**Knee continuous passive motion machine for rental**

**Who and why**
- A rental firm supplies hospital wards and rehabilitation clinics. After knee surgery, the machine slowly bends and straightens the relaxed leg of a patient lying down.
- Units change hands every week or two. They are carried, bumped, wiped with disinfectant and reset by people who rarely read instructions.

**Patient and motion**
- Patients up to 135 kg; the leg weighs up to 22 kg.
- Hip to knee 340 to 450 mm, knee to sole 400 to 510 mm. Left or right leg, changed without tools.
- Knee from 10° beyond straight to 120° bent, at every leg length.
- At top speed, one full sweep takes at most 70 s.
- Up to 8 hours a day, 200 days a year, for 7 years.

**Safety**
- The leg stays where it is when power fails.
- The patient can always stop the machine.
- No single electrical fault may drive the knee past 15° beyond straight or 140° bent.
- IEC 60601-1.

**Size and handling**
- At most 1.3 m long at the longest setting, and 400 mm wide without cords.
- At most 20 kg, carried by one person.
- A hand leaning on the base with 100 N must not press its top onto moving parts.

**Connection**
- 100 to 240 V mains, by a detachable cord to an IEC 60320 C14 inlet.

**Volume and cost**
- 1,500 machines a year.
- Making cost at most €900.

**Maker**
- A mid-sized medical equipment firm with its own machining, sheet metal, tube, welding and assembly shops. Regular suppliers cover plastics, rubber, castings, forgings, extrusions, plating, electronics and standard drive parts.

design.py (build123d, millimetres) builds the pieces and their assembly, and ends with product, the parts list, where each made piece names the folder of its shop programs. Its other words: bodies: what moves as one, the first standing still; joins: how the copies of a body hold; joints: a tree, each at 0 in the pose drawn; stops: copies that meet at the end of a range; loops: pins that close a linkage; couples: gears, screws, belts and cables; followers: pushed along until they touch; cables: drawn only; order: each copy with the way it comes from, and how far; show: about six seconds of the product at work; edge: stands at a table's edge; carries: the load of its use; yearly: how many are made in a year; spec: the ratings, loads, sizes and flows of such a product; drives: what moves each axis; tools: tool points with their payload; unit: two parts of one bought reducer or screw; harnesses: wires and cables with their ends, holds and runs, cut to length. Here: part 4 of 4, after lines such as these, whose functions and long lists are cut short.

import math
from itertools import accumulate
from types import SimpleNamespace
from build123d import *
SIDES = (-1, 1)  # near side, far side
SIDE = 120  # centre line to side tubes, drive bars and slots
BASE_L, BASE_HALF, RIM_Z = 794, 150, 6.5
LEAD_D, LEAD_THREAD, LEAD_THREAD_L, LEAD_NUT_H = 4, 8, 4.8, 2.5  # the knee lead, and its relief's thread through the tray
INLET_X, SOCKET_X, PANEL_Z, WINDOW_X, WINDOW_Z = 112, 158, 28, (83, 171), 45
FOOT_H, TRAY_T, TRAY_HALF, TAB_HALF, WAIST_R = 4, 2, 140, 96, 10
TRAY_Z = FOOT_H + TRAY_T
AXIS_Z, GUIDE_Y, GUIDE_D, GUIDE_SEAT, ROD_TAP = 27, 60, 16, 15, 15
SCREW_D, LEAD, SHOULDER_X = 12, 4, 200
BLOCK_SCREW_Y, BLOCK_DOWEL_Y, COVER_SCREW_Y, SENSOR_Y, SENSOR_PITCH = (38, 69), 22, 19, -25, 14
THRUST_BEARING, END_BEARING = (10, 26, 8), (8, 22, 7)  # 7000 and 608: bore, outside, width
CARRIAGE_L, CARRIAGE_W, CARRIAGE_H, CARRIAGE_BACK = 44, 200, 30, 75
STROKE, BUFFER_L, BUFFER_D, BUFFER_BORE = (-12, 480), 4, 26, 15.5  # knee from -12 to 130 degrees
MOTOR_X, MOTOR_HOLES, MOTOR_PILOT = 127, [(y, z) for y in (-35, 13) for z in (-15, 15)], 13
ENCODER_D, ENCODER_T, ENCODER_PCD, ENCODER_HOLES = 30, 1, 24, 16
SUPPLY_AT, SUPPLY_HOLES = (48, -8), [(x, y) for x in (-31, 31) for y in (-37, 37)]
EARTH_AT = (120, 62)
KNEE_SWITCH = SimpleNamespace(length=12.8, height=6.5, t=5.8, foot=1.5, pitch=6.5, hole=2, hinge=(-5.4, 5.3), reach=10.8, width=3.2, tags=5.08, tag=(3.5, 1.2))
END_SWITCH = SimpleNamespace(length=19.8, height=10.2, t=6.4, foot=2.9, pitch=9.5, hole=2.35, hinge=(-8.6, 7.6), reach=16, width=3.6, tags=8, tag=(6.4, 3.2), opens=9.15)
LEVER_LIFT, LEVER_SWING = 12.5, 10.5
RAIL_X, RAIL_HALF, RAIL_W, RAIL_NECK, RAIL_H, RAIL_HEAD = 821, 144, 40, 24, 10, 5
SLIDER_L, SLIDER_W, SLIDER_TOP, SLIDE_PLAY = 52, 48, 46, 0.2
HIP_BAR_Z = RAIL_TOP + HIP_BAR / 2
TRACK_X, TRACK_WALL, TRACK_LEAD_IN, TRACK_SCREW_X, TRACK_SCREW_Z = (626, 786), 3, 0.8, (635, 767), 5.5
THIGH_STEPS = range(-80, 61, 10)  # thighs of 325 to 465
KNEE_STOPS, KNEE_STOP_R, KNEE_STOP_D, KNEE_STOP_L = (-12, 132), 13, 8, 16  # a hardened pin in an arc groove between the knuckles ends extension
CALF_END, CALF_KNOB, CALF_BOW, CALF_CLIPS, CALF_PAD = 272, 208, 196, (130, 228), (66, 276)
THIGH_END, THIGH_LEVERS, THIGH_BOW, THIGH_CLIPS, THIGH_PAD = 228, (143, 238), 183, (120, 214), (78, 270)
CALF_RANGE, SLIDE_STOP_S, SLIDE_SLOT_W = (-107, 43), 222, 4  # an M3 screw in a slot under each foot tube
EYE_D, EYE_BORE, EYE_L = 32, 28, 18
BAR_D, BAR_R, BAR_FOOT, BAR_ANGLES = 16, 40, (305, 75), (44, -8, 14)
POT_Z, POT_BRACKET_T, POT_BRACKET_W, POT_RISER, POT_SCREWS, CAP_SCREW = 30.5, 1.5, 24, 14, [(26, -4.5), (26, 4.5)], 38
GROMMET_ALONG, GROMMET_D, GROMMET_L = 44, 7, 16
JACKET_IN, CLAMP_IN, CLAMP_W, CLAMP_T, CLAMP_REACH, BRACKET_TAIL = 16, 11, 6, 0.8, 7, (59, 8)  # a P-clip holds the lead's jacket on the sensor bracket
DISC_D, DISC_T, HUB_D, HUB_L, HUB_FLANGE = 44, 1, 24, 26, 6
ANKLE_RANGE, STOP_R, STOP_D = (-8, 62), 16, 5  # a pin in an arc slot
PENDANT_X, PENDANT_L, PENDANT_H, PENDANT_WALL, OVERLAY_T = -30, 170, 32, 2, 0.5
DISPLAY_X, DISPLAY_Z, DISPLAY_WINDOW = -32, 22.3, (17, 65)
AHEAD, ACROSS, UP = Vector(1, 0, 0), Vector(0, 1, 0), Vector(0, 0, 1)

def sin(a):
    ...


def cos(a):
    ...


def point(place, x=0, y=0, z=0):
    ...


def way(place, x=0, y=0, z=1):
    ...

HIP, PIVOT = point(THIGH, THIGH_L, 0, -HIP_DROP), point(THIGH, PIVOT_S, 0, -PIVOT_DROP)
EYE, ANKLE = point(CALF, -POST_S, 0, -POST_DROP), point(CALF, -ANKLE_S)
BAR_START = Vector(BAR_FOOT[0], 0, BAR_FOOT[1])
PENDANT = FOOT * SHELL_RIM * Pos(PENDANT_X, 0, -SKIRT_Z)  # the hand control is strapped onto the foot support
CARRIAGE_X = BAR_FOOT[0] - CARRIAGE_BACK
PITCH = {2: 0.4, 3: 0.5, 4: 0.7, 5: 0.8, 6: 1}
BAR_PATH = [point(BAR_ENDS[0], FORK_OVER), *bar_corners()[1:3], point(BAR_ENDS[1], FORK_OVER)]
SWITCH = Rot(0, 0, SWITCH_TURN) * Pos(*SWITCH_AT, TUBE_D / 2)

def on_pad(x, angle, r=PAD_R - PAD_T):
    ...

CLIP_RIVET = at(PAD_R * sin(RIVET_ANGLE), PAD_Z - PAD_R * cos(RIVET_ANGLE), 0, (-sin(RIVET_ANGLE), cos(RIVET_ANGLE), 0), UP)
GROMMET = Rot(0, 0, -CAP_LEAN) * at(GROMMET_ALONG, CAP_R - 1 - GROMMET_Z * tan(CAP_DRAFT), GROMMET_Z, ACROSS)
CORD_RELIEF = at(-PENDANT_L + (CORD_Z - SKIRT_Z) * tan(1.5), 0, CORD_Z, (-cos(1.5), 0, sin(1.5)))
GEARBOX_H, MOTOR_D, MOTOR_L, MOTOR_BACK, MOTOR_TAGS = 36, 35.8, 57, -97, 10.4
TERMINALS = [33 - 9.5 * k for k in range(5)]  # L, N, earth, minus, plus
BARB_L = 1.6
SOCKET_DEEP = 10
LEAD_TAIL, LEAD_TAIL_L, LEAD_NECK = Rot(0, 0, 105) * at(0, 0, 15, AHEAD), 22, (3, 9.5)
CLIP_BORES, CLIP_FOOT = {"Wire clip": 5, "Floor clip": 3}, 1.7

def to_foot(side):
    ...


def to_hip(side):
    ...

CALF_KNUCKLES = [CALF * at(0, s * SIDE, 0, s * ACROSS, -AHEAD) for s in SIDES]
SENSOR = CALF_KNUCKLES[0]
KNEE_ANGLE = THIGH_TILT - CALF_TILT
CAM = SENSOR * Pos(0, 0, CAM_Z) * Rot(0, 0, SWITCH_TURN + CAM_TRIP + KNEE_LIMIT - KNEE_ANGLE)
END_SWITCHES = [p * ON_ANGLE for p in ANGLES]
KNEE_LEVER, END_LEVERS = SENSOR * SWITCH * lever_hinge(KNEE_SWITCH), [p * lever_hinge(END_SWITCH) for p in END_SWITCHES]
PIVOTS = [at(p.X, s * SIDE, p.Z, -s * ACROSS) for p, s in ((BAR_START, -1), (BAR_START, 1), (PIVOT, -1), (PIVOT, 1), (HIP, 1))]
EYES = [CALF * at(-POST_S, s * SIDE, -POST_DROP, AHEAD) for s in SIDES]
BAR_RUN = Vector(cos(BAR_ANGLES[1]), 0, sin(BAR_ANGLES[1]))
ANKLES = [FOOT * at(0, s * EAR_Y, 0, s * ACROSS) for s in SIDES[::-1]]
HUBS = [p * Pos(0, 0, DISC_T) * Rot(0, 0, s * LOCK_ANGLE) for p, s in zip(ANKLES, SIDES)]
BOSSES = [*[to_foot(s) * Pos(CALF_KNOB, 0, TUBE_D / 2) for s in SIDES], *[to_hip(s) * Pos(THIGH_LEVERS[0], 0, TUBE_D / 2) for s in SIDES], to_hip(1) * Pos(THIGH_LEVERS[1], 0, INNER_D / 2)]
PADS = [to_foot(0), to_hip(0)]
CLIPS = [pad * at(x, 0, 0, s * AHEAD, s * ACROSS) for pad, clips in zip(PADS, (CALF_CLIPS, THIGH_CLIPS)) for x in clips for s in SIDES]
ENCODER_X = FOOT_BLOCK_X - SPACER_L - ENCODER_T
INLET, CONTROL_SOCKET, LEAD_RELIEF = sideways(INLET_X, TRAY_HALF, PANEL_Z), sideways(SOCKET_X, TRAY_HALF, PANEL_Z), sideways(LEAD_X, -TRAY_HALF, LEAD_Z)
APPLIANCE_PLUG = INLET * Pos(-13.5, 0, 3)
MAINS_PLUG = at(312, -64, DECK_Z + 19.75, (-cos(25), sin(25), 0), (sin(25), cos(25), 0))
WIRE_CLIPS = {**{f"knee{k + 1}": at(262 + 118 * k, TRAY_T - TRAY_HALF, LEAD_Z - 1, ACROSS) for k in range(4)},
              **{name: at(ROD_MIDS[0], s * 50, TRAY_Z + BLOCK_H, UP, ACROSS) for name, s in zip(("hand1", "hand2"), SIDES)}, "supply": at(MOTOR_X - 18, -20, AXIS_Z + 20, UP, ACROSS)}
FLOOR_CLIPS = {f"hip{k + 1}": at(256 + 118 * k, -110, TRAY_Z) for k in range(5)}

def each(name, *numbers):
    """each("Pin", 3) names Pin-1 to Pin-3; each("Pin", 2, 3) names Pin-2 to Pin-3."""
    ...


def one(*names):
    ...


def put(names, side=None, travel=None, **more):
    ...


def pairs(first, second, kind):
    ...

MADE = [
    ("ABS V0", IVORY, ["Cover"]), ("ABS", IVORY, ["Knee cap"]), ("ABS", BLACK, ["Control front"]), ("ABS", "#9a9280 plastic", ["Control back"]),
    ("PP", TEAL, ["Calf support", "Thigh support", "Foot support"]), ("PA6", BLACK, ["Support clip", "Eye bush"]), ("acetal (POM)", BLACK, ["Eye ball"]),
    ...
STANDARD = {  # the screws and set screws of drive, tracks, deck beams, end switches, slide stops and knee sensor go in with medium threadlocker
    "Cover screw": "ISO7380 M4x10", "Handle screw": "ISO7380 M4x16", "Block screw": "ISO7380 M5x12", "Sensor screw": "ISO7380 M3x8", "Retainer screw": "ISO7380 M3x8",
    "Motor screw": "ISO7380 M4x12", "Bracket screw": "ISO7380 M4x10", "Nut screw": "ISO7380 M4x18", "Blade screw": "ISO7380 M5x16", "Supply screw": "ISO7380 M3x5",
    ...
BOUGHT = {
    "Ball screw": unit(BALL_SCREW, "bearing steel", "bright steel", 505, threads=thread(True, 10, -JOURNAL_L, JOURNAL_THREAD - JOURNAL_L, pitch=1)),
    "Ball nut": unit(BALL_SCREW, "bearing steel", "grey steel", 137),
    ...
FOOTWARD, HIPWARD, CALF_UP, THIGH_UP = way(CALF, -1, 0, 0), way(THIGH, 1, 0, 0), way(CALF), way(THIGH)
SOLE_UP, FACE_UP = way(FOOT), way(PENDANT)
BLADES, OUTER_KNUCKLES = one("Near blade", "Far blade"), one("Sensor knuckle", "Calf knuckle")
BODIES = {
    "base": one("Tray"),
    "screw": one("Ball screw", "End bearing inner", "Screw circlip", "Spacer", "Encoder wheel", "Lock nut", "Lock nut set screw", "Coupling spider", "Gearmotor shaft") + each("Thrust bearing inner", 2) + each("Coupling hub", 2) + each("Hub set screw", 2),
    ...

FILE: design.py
JOINS = [
    # TIG welds, dressed before chroming; bushes and pins go in afterward
    *pairs(OUTER_KNUCKLES + each("Clamp boss", 2) + each("Calf post", 2) + ["Bow-1"] * 2, each("Calf tube", 2), "weld"),
    *pairs(each("Calf post", 2) + ["Cross tube-1"] * 2, each("Eye", 2), "weld"),
    *pairs(each("Thigh knuckle", 2) + each("Clamp boss", 3, 4) + each("Pivot lug", 2) + ["Thigh bow-1"] * 2, each("Thigh tube", 2), "weld"),
    *pairs(["Clamp boss-5", "Hip post-1", *each("Ankle hub", 2)], one("Middle tube", "Hip bar") + each("Foot tube", 2), "weld"),
    ["Hip lug-1", "Hip rod-1", "glue"],  # retaining compound, after chroming
    *pairs(one("Hip lug", "Hip rod"), one("Cross pin"), "press"),
    ["Lead clamp stud-1", "Sensor bracket-1", "press"], ["Lead clamp-1", "Lead grommet-1", "clamp"],
    *pairs(each("Handle standoff", 4) + each("Fender standoff", 2) + each("Board standoff", 4) + one("Earth stud"), one("Tray"), "press"),  # clinched
    *pairs(each("Guide bush", 4) + each("Dowel", 5, 8), one("Carriage"), "press"),
    *pairs(each("Dowel", 4) + each("Knee stop pin", 2), one("Foot block", "Foot block", "Hip block", "Hip block") + OUTER_KNUCKLES, "press"),
    *pairs(each("Dowel", 8), one("Tray") * 4 + one("Near blade") * 2 + one("Far blade") * 2, "press"),  # they spring into both pieces, and take up the scatter of the holes' pitch
    *pairs(each("Foot buffer", 2) + each("Hip buffer", 2), each("Guide rod", 2), "press"),
    *pairs(each("Pivot bush", 4) + one("Hip bush", "Case seal"), BLADES + each("Pivot lug", 2) + one("Hip lug", "Control back"), "press"),
    *pairs(each("Knee bush", 2) + one("Sensor pin", "Knee pin", "Tube plug"), OUTER_KNUCKLES + each("Thigh knuckle", 2) + one("Filler tube"), "press"),
    *pairs(each("Ankle nut", 2) + each("Stop pin", 2), one("Foot plate") * 2 + each("Ankle hub", 2), "press"),  # the nuts are clinched, and their knobs draw them into the sheet
    *pairs(each("Support bolt", 3), one("Calf support", "Thigh support", "Foot support"), "press"),  # by their ribbed necks
    *pairs(one("Appliance plug", "Control plug"), one("Mains inlet", "Control socket"), "press"),  # plugged in, and pulled by hand
    *pairs(each("Rubber foot", 8) + each("Wire clip", 4) + each("Floor clip", 5), one("Tray"), "glue"),
    *pairs(each("Wire clip", 5, 6) + one("Display lens"), one("Foot block", "Foot block", "Control front"), "glue"),
    *pairs(each("Slot lip", 2) + each("Bumper", 2), one("Cover"), "glue"),
    *pairs(["Rubber foot-9", "Wire clip-7", "Control overlay-1", *each("Friction disc", 2)], one("Hip post", "Gearmotor", "Control front", "Foot plate", "Foot plate"), "glue"),
    *pairs(each("Support clip", 8), each("Calf tube", 2)[::-1] * 2 + each("Thigh tube", 2) * 2, "snap"),
    *pairs(one("Mains inlet", "Cord relief") + each("Eye bush", 2), one("Tray", "Control front") + each("Eye", 2), "snap"),

    *pairs(one("Foot strap") * 2, one("Control front", "Foot support"), "tie"),
    ["Mains plug-1", "Cover-1", "rests"],
]

THIGH_SETTING = {"hip bar": 0, "thigh length": 0}  # both are clamped while the machine runs
THIGH_RANGE = [THIGH_STEPS[0], THIGH_STEPS[-1]]
KNEE_RANGE, SHORTER_THIGH = [stop - KNEE_ANGLE for stop in KNEE_STOPS], {"hip bar": -20, "thigh length": -20}  # from 385 down, the knee's stop comes before the hip buffer
THIGH_FREED = {"carriage": 0, "knee": 0, "hip knob": 1260, "rod lever": 1260}  # the dog points are backed out of their holes, and hip bar and hip rod slide together
CALF_FREED = {"near calf knob": 180, "far calf knob": 180}
CLAMPS = [("hip knob", "base", Pos(RAIL_X, SIDE, SLIDER_TOP), 11), ("rod lever", "thigh", BOSSES[4], 8), ("near calf knob", "calf", BOSSES[0], 9), ("far calf knob", "calf", BOSSES[1], 9)]  # turns until it is off
LIMITS = [("limit switch", "calf", KNEE_LEVER, "Knee cam-1"), ("foot end switch", "base", END_LEVERS[0], "Carriage-1"), ("hip end switch", "base", END_LEVERS[1], "Carriage-1")]
# The ranges of bars, eyes and hip are those of the thigh as drawn; every setting from 325 to 465 reaches -10 to 120 degrees within the stroke
JOINTS = [
    {"name": "carriage", "type": "slide", "on": "base", "moves": "carriage", "at": [CARRIAGE_X + CARRIAGE_L / 2, GUIDE_Y, AXIS_Z], "axis": AHEAD, "range": STROKE, "after": THIGH_SETTING},
    {"name": "screw", "type": "hinge", "on": "base", "moves": "screw", "at": [SHOULDER_X - THRUST_BEARING[2], 0, AXIS_Z], "axis": AHEAD},
    *[{"name": bar, "type": "hinge", "on": "carriage", "moves": bar, "at": point(p), "axis": ACROSS, "range": [-34.4, 4.7], "after": THIGH_SETTING} for bar, p in zip(("near bar", "far bar"), PIVOTS)],
    *[{"name": f"{side} eye", "type": "slide", "on": f"{side} bar", "moves": f"{side} eye", "at": point(p), "axis": BAR_RUN, "range": [-9.9, 165], "after": THIGH_SETTING} for side, p in zip(("near", "far"), EYES)],
    {"name": "hip bar", "type": "slide", "on": "base", "moves": "hip bar", "at": [sum(TRACK_X) / 2, SIDE, HIP_BAR_Z], "axis": AHEAD, "range": THIGH_RANGE, "after": THIGH_FREED, "holds_by": one("Hip knob", "Hip bar"), "comes_out": True},
    {"name": "hip", "type": "hinge", "on": "hip bar", "moves": "hip rod", "at": point(PIVOTS[4]), "axis": ACROSS, "range": [-7, 84], "after": THIGH_SETTING},
    {"name": "thigh length", "type": "slide", "on": "hip rod", "moves": "thigh", "at": point(to_hip(1), THIGH_LEVERS[1]), "axis": -HIPWARD, "range": THIGH_RANGE, "after": THIGH_FREED, "holds_by": ["Rod lever-1", "Hip rod-1"], "comes_out": True},
    {"name": "knee", "type": "hinge", "on": "thigh", "moves": "calf", "at": point(CALF_KNUCKLES[1]), "axis": -ACROSS, "range": KNEE_RANGE, "after": SHORTER_THIGH},
    *[{"name": name, "type": "hinge", "on": body, "moves": name, "at": point(place), "axis": -way(place), "range": [0, LEVER_SWING]} for name, body, place, _ in LIMITS],
    {"name": "calf length", "type": "slide", "on": "calf", "moves": "foot slide", "at": point(to_foot(1), CALF_KNOB), "axis": FOOTWARD, "range": CALF_RANGE, "after": CALF_FREED, "holds_by": one("Calf knob", "Foot tube")},
    {"name": "ankle", "type": "hinge", "on": "foot slide", "moves": "foot", "at": point(ANKLES[1], z=DISC_T + HUB_L / 2), "axis": ACROSS, "range": ANKLE_RANGE, "holds_by": one("Friction disc", "Ankle hub")},
    *[{"name": name, "type": "screw", "pitch": PITCH[6], "on": body, "moves": name, "at": point(place), "axis": way(place), "range": [0, 360 * turns], "comes_out": True} for name, body, place, turns in CLAMPS],
]
LOOPS = [loop for side, p, eye in zip(("near", "far"), PIVOTS[2:], EYES) for loop in (
    {"between": [f"{side} bar", "thigh"], "at": point(p), "axis": ACROSS},
    {"between": [f"{side} eye", "calf"], "type": "ball", "at": point(eye), "axis": ACROSS})]


def both_sides(name, per_side=1, travel=40, inward=False):
    return [put(each(name, k * per_side + 1, (k + 1) * per_side), ACROSS * (-s if inward else s), travel) for k, s in enumerate(SIDES)]


def pinned(*numbers):
    return [step for k in numbers for step in (put((each("Pivot pin", 4) + one("Hip pin"))[k - 1], -way(PIVOTS[k - 1])), put(f"Pin clip-{k}", -AHEAD, 12))]


BAR_ARM = Vector(cos(BAR_ANGLES[2]), 0, sin(BAR_ANGLES[2]))
BAR_ELBOW = BAR_START + Vector(BAR_PATH[2].X, 0, BAR_PATH[2].Y)
OVER_BARS = [-FOOTWARD * (EYE_L + 2), UP * 1.4, BAR_ELBOW - EYE + FOOTWARD * (EYE_L + 2), BAR_ARM * ((PIVOT - BAR_ELBOW).length + 30)]
ORDER = [
    put("Tray-1"),
    put(each("Board standoff", 4) + one("Earth stud"), -UP), put(each("Floor clip", 5), UP),
    *both_sides("Handle standoff", 2, 15, True), *both_sides("Fender standoff", 1, 15, True), *both_sides("Bar track", 1, 30, True), *both_sides("Track screw", 4),
    {"group": "carriage", "steps": [
        put("Carriage-1"), put(each("Guide bush", 2), AHEAD), put(each("Guide bush", 3, 4), -AHEAD), put(each("Dowel", 5, 8), UP), put(BLADES, UP), put(each("Blade screw", 4), UP), *both_sides("Pivot bush"),
        put(one("Ball nut", "Ball screw"), -AHEAD, 600), put(each("Nut screw", 4), -AHEAD, 90)]},
    {"group": "motor", "steps": [
        put("Motor bracket-1"), put(one("Gearmotor", "Gearmotor shaft"), -AHEAD), put(each("Motor screw", 4), AHEAD), put("Coupling hub-1", AHEAD), put("Hub set screw-1", UP), put("Wire clip-7", UP)]},
    {"group": "drive", "steps": [
        put("Foot block-1"), put(each("Dowel", 2), -UP), *[put([f"Thrust bearing inner-{k}", f"Thrust bearing outer-{k}"], -AHEAD, 80) for k in (1, 2)],
        put("Bearing retainer-1", -AHEAD, 70), put(each("Retainer screw", 4), -AHEAD, 70),
        put(each("Guide rod", 2), -AHEAD, 660), put(each("Foot buffer", 2), AHEAD, 650), put("@carriage", AHEAD, 650), put(each("Hip buffer", 2), AHEAD),
        put(one("End bearing inner", "End bearing outer"), AHEAD), put("Screw circlip-1", AHEAD), put("Hip block-1", AHEAD), put(each("Dowel", 3, 4) + each("Rod set screw", 4), -UP),
        put("Spacer-1", -AHEAD, 70), put("Encoder wheel-1", -AHEAD, 60), put("Lock nut-1", -AHEAD, 60), put("Lock nut set screw-1", UP),
        put("Fork sensor-1", path=[[0, -8, 0], [0, 0, 50]]), put(each("Sensor screw", 2), -AHEAD, 70), put("Coupling hub-2", -AHEAD), put("Hub set screw-2", UP), put("Coupling spider-1", -AHEAD)]},
    put("@drive", UP, 80), put(each("Block screw", 8), -UP),
    put("@motor", path=[[-25, 0, 0], [0, 0, 80]]), put(each("Bracket screw", 2), -UP),
    *[step for k, place in enumerate(END_SWITCHES, 1) for step in (
        {"group": f"end switch {k}", "steps": [put(f"Switch bracket-{k}"), put([f"End switch-{k}", f"End switch lever-{k}"], way(place)), put(each("End switch screw", 2 * k - 1, 2 * k), way(place))]},
        put(f"@end switch {k}", UP, 60))],
    put(each("Switch bracket screw", 4), -UP),
    put("Power supply-1", UP, 60), put(each("Supply screw", 4), -UP), put("Main board-1", UP, 60), put(each("Board screw", 4), UP, 60), put(each("Beam prop", 4), UP, 60), put(each("Prop screw", 4), -UP),
    put(one("Mains inlet", "Control socket"), ACROSS), put("Control socket nut-1", -ACROSS, 20), put("Lead relief-1", -ACROSS), put("Lead relief nut-1", ACROSS, 20),
    put(each("Wire clip", 4), UP, 30), put(each("Wire clip", 5, 6), UP), put("Earth nut-1", UP, 60), put(each("Deck beam", 2), UP), put(each("Beam screw", 4), UP),
    {"group": "cover", "steps": [put("Cover-1"), put(each("Slot lip", 2), -UP, 70), put(each("Bumper", 2), -AHEAD), put("Cover plate-1", UP), put(each("Cover screw", 2), UP), put(each("Plate nut", 2), -UP, 50)]},
    put("@cover", UP, 100), put(each("Cover screw", 3, 6), UP),
    *both_sides("Handle strap"), *both_sides("Handle cap", 2), *both_sides("Handle screw", 2), *both_sides("Fender", 1, 50), *both_sides("Fender screw", 1, 60),
    put("Cross rail-1", UP), put(each("Rail screw", 4), -UP), put("Slider-1", ACROSS, 70), put(each("Rail end", 2), UP), put(each("End screw", 4), -UP), *both_sides("End face screw"), put(each("Rubber foot", 8), -UP),
    {"group": "hip bar", "steps": [put("Hip bar-1"), put("Hip post-1", AHEAD), put("Rubber foot-9", -UP)]},
    put("@hip bar", AHEAD, 310), put("Hip knob-1", UP),
    {"group": "hip rod", "steps": [put("Hip rod-1"), put("Hip lug-1", HIPWARD), put(one("Cross pin", "Hip bush"), ACROSS)]},
    {"group": "middle tube", "steps": [put("Middle tube-1"), put("Clamp boss-5", THIGH_UP)]},
    {"group": "thigh frame", "steps": [
        put("Thigh bow-1"), put(each("Thigh tube", 2), -THIGH_UP), put(each("Thigh knuckle", 2), -HIPWARD), put(each("Clamp boss", 3, 4), THIGH_UP), put(each("Pivot lug", 2), -THIGH_UP),
        put("Pivot bush-3", -ACROSS), put("Pivot bush-4", ACROSS)]},
    {"group": "calf frame", "steps": [
        put("Bow-1"), put(each("Calf tube", 2), -CALF_UP), put(OUTER_KNUCKLES, -FOOTWARD), put(each("Clamp boss", 2), CALF_UP), put(each("Calf post", 2), -CALF_UP),
        put(each("Eye", 2), -CALF_UP), put("Cross tube-1", FOOTWARD), *both_sides("Knee bush")]},
    {"group": "leg frame", "steps": [
        put(each("Drive bar", 2)), *[put(f"{name}-{k}", along=f"Drive bar-{k}") for name in ("Eye bush", "Eye ball") for k in (1, 2)], put("@calf frame", path=OVER_BARS),
        put("@thigh frame", HIPWARD, 60), put(each("Knee shim", 2), UP), put("Sensor pin-1", ACROSS), put("Knee pin-1", -ACROSS), *both_sides("Knee stop pin"), *both_sides("Knee circlip"), *pinned(3, 4),
        put("@middle tube", HIPWARD, 130), put("Filler tube-1", HIPWARD, 130), put("Tube plug-1", HIPWARD), put("@hip rod", HIPWARD, 130)]},
    put("@leg frame", UP, 120), *pinned(1, 2, 5),
    put("Knee cam-1", -ACROSS), put("Cam set screw-1", way(CAM, 0, 1, 0), 20), put(one("Knee switch", "Knee switch lever"), -ACROSS), put(each("Switch screw", 2), -ACROSS),
    {"group": "knee sensor", "steps": [put("Sensor bracket-1"), put("Lead clamp stud-1", ACROSS), put(one("Potentiometer", "Potentiometer shaft"), -ACROSS), put("Potentiometer nut-1", ACROSS)]},
    put("@knee sensor", -ACROSS), put(each("Sensor bracket screw", 2), -ACROSS), put("Sensor set screw-1", CALF_UP),
    {"group": "knee lead", "steps": [put("Lead grommet-1"), put("Lead clamp-1", -way(SENSOR * GROMMET), 20)]},
    put("@knee lead", -ACROSS), put("Lead clamp nut-1", -ACROSS), put("Knee cap-1", -ACROSS, 60), put(one("Cap screw", "Crown screw"), -ACROSS),
    *[step for k, (name, up) in enumerate((("Calf", CALF_UP), ("Thigh", THIGH_UP))) for step in (
        {"group": f"{name} support", "steps": [
            put(f"{name} support-1"), put(each("Support clip", 4 * k + 1, 4 * k + 4), -up), *[put(f"Rivet-{n + 1}", way(CLIPS[n] * CLIP_RIVET), 20) for n in range(4 * k, 4 * k + 4)]]},
        put(f"@{name} support", up, 100), put(f"Support bolt-{k + 1}", up), put(f"Support knob-{k + 1}", -up, 20))],
    *[{"group": f"foot tube {k}", "steps": [put(f"Foot tube-{k}"), put(f"Ankle hub-{k}", FOOTWARD)]} for k in (1, 2)],
    put("@foot tube 1", FOOTWARD, 130), put("@foot tube 2", FOOTWARD, 130), *[put(f"Slide stop screw-{k}", path=[-CALF_UP * 15, ACROSS * s * 60]) for k, s in enumerate(SIDES, 1)],
    put(each("Calf knob", 2), CALF_UP), put(each("Clamp lever", 2) + one("Rod lever"), THIGH_UP),
    {"group": "foot", "steps": [
        put("Foot plate-1"), *both_sides("Ankle nut", 1, 15, True), *both_sides("Friction disc"), put(each("Sole screw", 2), SOLE_UP, 90), put(each("Dome nut", 2), -SOLE_UP),
        put("Foot support-1", SOLE_UP, 90), put("Support bolt-3", SOLE_UP, 90), put("Support knob-3", -SOLE_UP)]},
    put("@foot", UP, 120), *both_sides("Stop pin"), *both_sides("Ankle knob"), *[put(f"Lock knob-{k}", way(hub, 1, 0, 0)) for k, hub in enumerate(HUBS, 1)],
    {"group": "control back", "steps": [put("Control back-1"), put("Case seal-1", FACE_UP)]},
    {"group": "hand control", "steps": [
        put("Control front-1"), put("Display lens-1", FACE_UP), put("Control overlay-1", FACE_UP), put(one("Key mat", "Display"), -FACE_UP), put("Key board-1", -FACE_UP), put(each("Control board screw", 8), -FACE_UP),
        put("Cord relief-1", way(PENDANT * CORD_RELIEF)), put("@control back", -FACE_UP), put(each("Case screw", 4), -FACE_UP)]},
    put("@hand control", FACE_UP, 60), put("Foot strap-1", in_place="threaded"),
    put(one("Appliance plug", "Control plug"), ACROSS), put("Mains plug-1", path=[[0, 0, 40], [-330, 0, 0]]),
]


def wire_end(on, by, spot, out, **more):
    return {"on": f"{on}-1", "by": by, "at": spot, "out": out, **more}


def header(board, reference, **more):
    return {"board": f"{board}-1", "ref": reference, **more}


def terminals(first, count):
    return wire_end("Power supply", "fork M3", [SUPPLY_AT[0] + sum(TERMINALS[first:first + count]) / count, SUPPLY_AT[1] + 42, TRAY_Z + 20], ACROSS, row=-AHEAD, pitch=TERMINALS[0] - TERMINALS[1])


def harness(name, after, a, b, via, wires, **run):
    """One run between two ends. wires: (net, size and colour, amps), pin for pin unless the far pin is given too."""
    holds = {clip: {"by": f"{piece}-{k}", "at": point(place, z=CLIP_FOOT + bore / 2), "along": way(place, 1, 0, 0)}
             for (piece, bore), clips in zip(CLIP_BORES.items(), (WIRE_CLIPS, FLOOR_CLIPS)) for k, (clip, place) in enumerate(clips.items(), 1) if clip in [v for v in via if isinstance(v, str)]}
    return {"name": name, "after": after, "ends": {"a": a, "b": b}, "holds": holds, "runs": [{"via": ["a", *via, "b"], **run}],
            "wires": [[net, f"a.{k}", f"b.{pin[0] if pin else k}", size, amps] for k, (net, size, amps, *pin) in enumerate(wires, 1)]}


def branched(trunk, c, via, wires):
    """A second run, from a hold of the trunk to a third end; its wires take the first housing's next pins."""
    more = [[net, f"a.{len(trunk['wires']) + k}", f"c.{k}", size, amps] for k, (net, size, amps) in enumerate(wires, 1)]
    return {**trunk, "ends": {**trunk["ends"], "c": c}, "runs": [*trunk["runs"], {"via": [*via, "c"], "cover": "grey sleeve"}], "wires": trunk["wires"] + more}


IN_BASE, AT_KNEE, INLET_TABS = "Wire clip-6", "Lead clamp nut-1", TRAY_HALF - 25
CORD_CORES = [("+5V", "red", 0.05), ("GND", "black", 0.07), ("TX", "white", 0.01), ("RX", "green", 0.01), ("STOP", "yellow", 0.02), ("START", "blue", 0.02)]
KNEE_CORES = [("POT_TOP", "red", 0.01), ("KNEE", "white", 0.01), ("POT_FOOT", "black", 0.01), ("FLEX", "blue", 0.02), ("LIMIT", "yellow", 0.02)]


def knee_lead_end(x):
    return wire_end("Lead grommet", "lead", point(SENSOR * GROMMET, x, 0, -JACKET_IN), -way(SENSOR * GROMMET), row=ACROSS, pitch=0.9)


def end_switch_tags(k):
    """The outer two: common and normally closed."""
    place = END_SWITCHES[k - 1]
    return {"on": f"End switch-{k}", "by": "solder", "at": point(place, 0, 1 - END_SWITCH.foot - END_SWITCH.tag[0], END_SWITCH.t / 2), "out": way(place, 0, -1, 0), "row": UP, "pitch": 2 * END_SWITCH.tags}


# Rails
#   230 V: mains cord, inlet with two-pole switch and a T1A fuse in each pole, power supply; earth goes to its own stud on the tray, and on to the supply
#   24 V, 2.2 A: power supply to main board J1, fuse 2.5 A; safety relay K1; bridge U3, limited to 2 A, and by comparator U4 to 0.5 A past 120 degrees
#   5 V, 0.5 A: converter U1 on the main board, for both controllers, display and sensors
# Loads and inputs
#   motor, 1.8 A: bridge U3, limit relays K2 and K3, J2, "Motor"; its worm holds the leg, so there is no brake
#   screw encoder: J5, "Encoder"
#   knee potentiometer and limit switch: J3, "Knee tail", the coiled lead, "Knee sensor" and "Knee limit"
#   hip end switch: J6, "Hip end"; foot end switch: J4, a branch of "Control socket"
#   hand control: J4, "Control socket", the part-coiled cord, "Control tail"
# Stop loop
#   K1 holds itself through the break contact of the stop key. That key, a broken core or a pulled plug drops it.
#   Only a fresh press of the start key pulls it in again, by one pulse; a key that is held or stuck does nothing.
#   The stop key's second contact goes to the hand control's controller, which reports it over TX and RX. On that report, or when reports cease,
#   the main controller switches off bridge U3 until the next start. After switching on, U3 stays off until one press of stop has proved both ways.
# Limits
#   The knee's switch and the hip end switch hold K2 in, the foot end switch K3, all by their break contacts. A relay that drops takes its motor lead
#   off the bridge and grounds it: the motor is braked and can only run back, whatever the controller or a key asks.
HARNESSES = [
    harness("Mains", IN_BASE, wire_end("Mains inlet", "spade 4.8", [INLET_X - 6, INLET_TABS, PANEL_Z], -ACROSS, row=-AHEAD, pitch=12), terminals(0, 2), [80],
            [("L", "0.75 mm2 brown", 0.5), ("N", "0.75 mm2 blue", 0.5)], cover="sleeve"),
    harness("Earth", IN_BASE, wire_end("Mains inlet", "spade 4.8", [INLET_X + 12, INLET_TABS, PANEL_Z], -ACROSS), wire_end("Earth stud", "ring M4", [*EARTH_AT, TRAY_Z], ACROSS, row=UP), [42],
            [("PE", "0.75 mm2 green-yellow", 0)]),
    harness("Supply earth", IN_BASE, wire_end("Earth stud", "ring M4", [*EARTH_AT, TRAY_Z + 0.8], -AHEAD, row=UP), terminals(2, 1), [75, [85, 70, 11], [64, 66, 19]],
            [("PE", "0.75 mm2 green-yellow", 0)]),
    harness("Supply", IN_BASE, header("Main board", "J1"), terminals(3, 2), [100, [130, -82, 52], [113, -52, 54], "supply", 145, [100, 12, 54], [60, 44, 54], [47, 66, 42]],
            [("+24V_IN", "AWG20 red", 2.1, 2), ("GND", "AWG20 black", 2.1, 1)], cover="grey sleeve"),
    harness("Motor", IN_BASE, header("Main board", "J2"), wire_end("Gearmotor", "solder", [MOTOR_X - GEARBOX_H / 2, MOTOR_BACK - 7, AXIS_Z], -ACROSS, row=UP, pitch=2 * MOTOR_TAGS), [82, [133, -119, 42], [119, -129, 36]],
            [("MOTOR_A", "AWG22 red", 2), ("MOTOR_B", "AWG22 blue", 2)], cover="twisted"),
    harness("Encoder", IN_BASE, header("Main board", "J5"), wire_end("Fork sensor", "lead", [ENCODER_X + ENCODER_T / 2 - 6, SENSOR_Y, AXIS_Z], -AHEAD, row=ACROSS, pitch=1.3),
            [120, [169, -80, 44], [162, -62, 53], [153, -42, 52], [149, -30, 39], [156, -25, 28]],
            [("+5V", "AWG26 red", 0.02), ("PULSE", "AWG26 white", 0.01), ("GND", "AWG26 black", 0.02)]),
    branched(harness("Control socket", IN_BASE, header("Main board", "J4"), wire_end("Control socket", "solder", point(CONTROL_SOCKET, z=-SOCKET_DEEP), -ACROSS, row=AHEAD, pitch=2),
                     [60, [146, -78, 47], "hand1", 102, [141, 0, 46], "hand2", 95], [(net, f"AWG26 {colour}", amps) for net, colour, amps in CORD_CORES], cover="grey sleeve"),
             end_switch_tags(1), ["hand2", 100, [145, 80, 49], [165, 88, 33]], [("EXTEND", "AWG26 orange", 0.02), ("GND", "AWG26 brown", 0.02)]),
    harness("Hip end", IN_BASE, header("Main board", "J6"), end_switch_tags(2),
            [70, [212, -127, 33], [226, -120, 22], "hip1", 118, "hip2", 118, "hip3", 118, "hip4", 118, "hip5", 95, [772, -109, 9], [785, -94, 17]],
            [("LIMIT", "AWG26 yellow", 0.02), ("GND", "AWG26 brown", 0.02)], cover="grey sleeve"),
    harness("Knee tail", IN_BASE, header("Main board", "J3", fitted_in_place=True), wire_end("Lead relief", "lead", point(LEAD_RELIEF, z=-LEAD_THREAD_L), ACROSS, row=UP, pitch=1),
            [80, [212, -124, 41], [236, -133, 45], "knee1", 118, "knee2", 118, "knee3", 118, "knee4", 50, [640, -133, 46], [655, -130, 46]], [(net, f"AWG26 {colour}", amps) for net, colour, amps in KNEE_CORES], cover="twisted"),
    harness("Knee sensor", AT_KNEE, wire_end("Potentiometer", "solder", point(SENSOR, 15, 0, POT_Z + 3.5), FOOTWARD, row=CALF_UP, pitch=5), knee_lead_end(-0.9),
            [50, *[point(SENSOR, *p) for p in ((24, -2, 27), (29, -8, 18), (39, -9, 15))]], [(net, f"AWG28 {colour}", amps) for net, colour, amps in KNEE_CORES[:3]]),
    harness("Knee limit", AT_KNEE, wire_end("Knee switch", "solder", point(SENSOR * SWITCH, 0, -3.5, KNEE_SWITCH.t / 2 + 0.6), -ACROSS, row=way(SENSOR * SWITCH, 1, 0, 0), pitch=2 * KNEE_SWITCH.tags), knee_lead_end(0.9),
            [75, *[point(SENSOR, *p) for p in ((10, 16, 27), (21, 10, 21), (29, -6, 16), (39, -11, 14))]], [(net, f"AWG28 {colour}", amps) for net, colour, amps in KNEE_CORES[3:]]),
    harness("Control tail", "Cord relief-1", header("Key board", "J1", fitted_in_place=True), wire_end("Cord relief", "lead", point(PENDANT * CORD_RELIEF, z=-PENDANT_WALL - BARB_L), -way(PENDANT * CORD_RELIEF), row=ACROSS, pitch=1),
            [21], [(net, f"AWG26 {colour}", amps) for net, colour, amps in CORD_CORES]),
    harness("Display", "Cord relief-1", header("Key board", "J2"), wire_end("Display", "Dupont 4", point(PENDANT, DISPLAY_X - 6, 0, DISPLAY_Z - 5), way(PENDANT, -1, 0, 0), row=ACROSS),
            [25], [("GND", "AWG26 black", 0.04), ("+5V", "AWG26 red", 0.04), ("SDA", "AWG26 white", 0.01), ("SCL", "AWG26 yellow", 0.01)]),
    {"name": "Mains cord",
     "ends": {"wall": wire_end("Mains plug", "mould", point(MAINS_PLUG, z=62), way(MAINS_PLUG)), "inlet": wire_end("Mains inlet", "C13", point(APPLIANCE_PLUG, z=44), ACROSS, drawn="Appliance plug-1")},
     "runs": [["wall", 1085, [216, -14, 66], [173, 2, 54], [142, 34, 70], [150, 72, 69], [190, 88, 65], [234, 70, 65], [250, 26, 60], [230, -26, 74], [186, -54, 66], [130, -60, 75], [87, -66, 84],
               [30, -68, 86], [-16, -58, 58], [-32, -22, 14], [-24, 44, 4], [8, 146, 4], [56, 222, 4], [106, 232, 16], "inlet"]],
     "cables": [{"kind": "3x0.75 mains cable", "d": 6.4, "from": "wall", "to": "inlet", "amps": 0.5}]},
]

# The knee lead's coil is 200 long at rest, and is drawn out threefold at the end of the stroke
COIL_Y = -BASE_HALF - 20
KNEE_LEAD = [["calf", point(SENSOR * GROMMET, z=GROMMET_L), way(SENSOR * GROMMET)], ["calf", [583, -154, 138], [-0.6, -1, -0.8]], ["base", [606, -184, 102], [1, 0.2, -0.8]],
             ["base", point(LEAD_RELIEF * LEAD_TAIL, z=LEAD_TAIL_L), -way(LEAD_RELIEF * LEAD_TAIL)]]
COIL = [["carriage", [268, COIL_Y, 88], [-0.2, 0, -1]], ["carriage", [255, COIL_Y, -62], [0.35, 0, -1]], ["base", [344, COIL_Y, -38], [0.4, 0, 1]]]
OVER_HUMP = [([300, -148, 60], [-1, 0.35, 0.35]), ([190, -134, 65], [-1, 0.08, 0.06]), ([100, -112, 83], [-1, 0.4, 0.03]), ([30, -68, 81], [-0.7, 1, -0.04]), ([14, 10, 79.5], [0.1, 1, 0]),
             ([72, 84, 83], [1, 0.35, 0]), ([185, 124, 67], [1, 0.75, -0.15]), ([204, 226, 30], [-0.6, 1, -0.15])]
CONTROL_CORD = [["foot", point(PENDANT * CORD_RELIEF, z=42), way(PENDANT * CORD_RELIEF)], ["foot slide", [298, -62, 220], [-0.4, -1, 0.15]], ["foot slide", [270, -138, 222], [-0.1, -1, -0.7]],
                *COIL, *[["base", *p] for p in OVER_HUMP], ["base", point(CONTROL_SOCKET, z=48), -ACROSS]]
CABLES = [{"d": d, "finish": "black rubber", "through": through} for d, through in ((13, KNEE_LEAD), (5, CONTROL_CORD), (17, COIL))]

product = {
    "name": "Knee continuous passive motion machine",
    "yearly": 1500,
    "pieces": {
        **{name: {"folder": name.lower().replace(" ", "_"), "material": material, "finish": finish} for material, finish, names in MADE for name in names},
        **{name: {"bought": size} for name, size in STANDARD.items()},
        **BOUGHT,
    },
    "bodies": BODIES,
    "joins": JOINS,
    "joints": JOINTS,
    "loops": LOOPS,
    "stops": [
        *[{"joint": "carriage", "at": limit, "between": one("Carriage", buffer)} for limit, buffer in zip(STROKE, ("Foot buffer", "Hip buffer"))],
        *[{"joint": "knee", "at": limit, "between": one("Thigh knuckle", stop)} for limit, stop in zip(KNEE_RANGE, ("Knee stop pin", "Sensor knuckle"))],
        *[{"joint": "calf length", "at": limit, "between": one("Foot tube", "Slide stop screw")} for limit in CALF_RANGE],
        *[{"joint": "ankle", "at": limit, "between": one("Foot plate", "Stop pin")} for limit in ANKLE_RANGE],
    ],
    "couples": [{"follows": "screw", "drive": "carriage", "ratio": -360 / LEAD, "between": one("Ball screw", "Ball nut"), "unit": True}],
    "followers": [{"joint": name, "between": [*BODIES[name], striker], "toward": -1} for name, _, _, striker in LIMITS],
    # The gearmotor gives 13 W from 43. Rated: 1 N m x 2 pi x 0.9 / 4 mm. Peak: at the driver's limit of 2 A; past 120 degrees that limit is 0.5 A, or 390 N. The worm holds the leg without power.
    # A leg of 22 kg asks 140 N at 60 degrees, 450 N when straight and 710 N at -10 degrees, where guides and joints add 300 N.
    "drives": [{"joint": "carriage", "by": one("Gearmotor", "Gearmotor shaft"), "rated": 1400, "peak": 1550, "speed": 8.5}],
    "tools": [{"on": "Calf support-1", "at": point(PADS[0] * on_pad(CALF_BOW - 30, 0)), "payload_kg": 22}],  # the whole leg, which calf and thigh supports share as below
    "carries": [{"on": one("Calf support"), "newtons": 80}, {"on": one("Thigh support"), "newtons": 135}],
    "harnesses": HARNESSES,
    "cables": CABLES,
    "order": ORDER,
    "show": [{"move": {**move, **THIGH_SETTING}, "seconds": seconds} for move, seconds in (
        ({"ankle": 28}, 0.7), ({"carriage": 400}, 2.6), ({"carriage": 0}, 2.6), ({"ankle": 0}, 0.6))],
    "edge": [0, -1, BASE_HALF],
    "spec": {"grams": 15000, "volts": 230, "watts": 50,
             "work": [{"drive": "carriage", "by": "motor", "out": "knee", "travel": 130, "newtons": 21000, "rated": 1400}]},
}
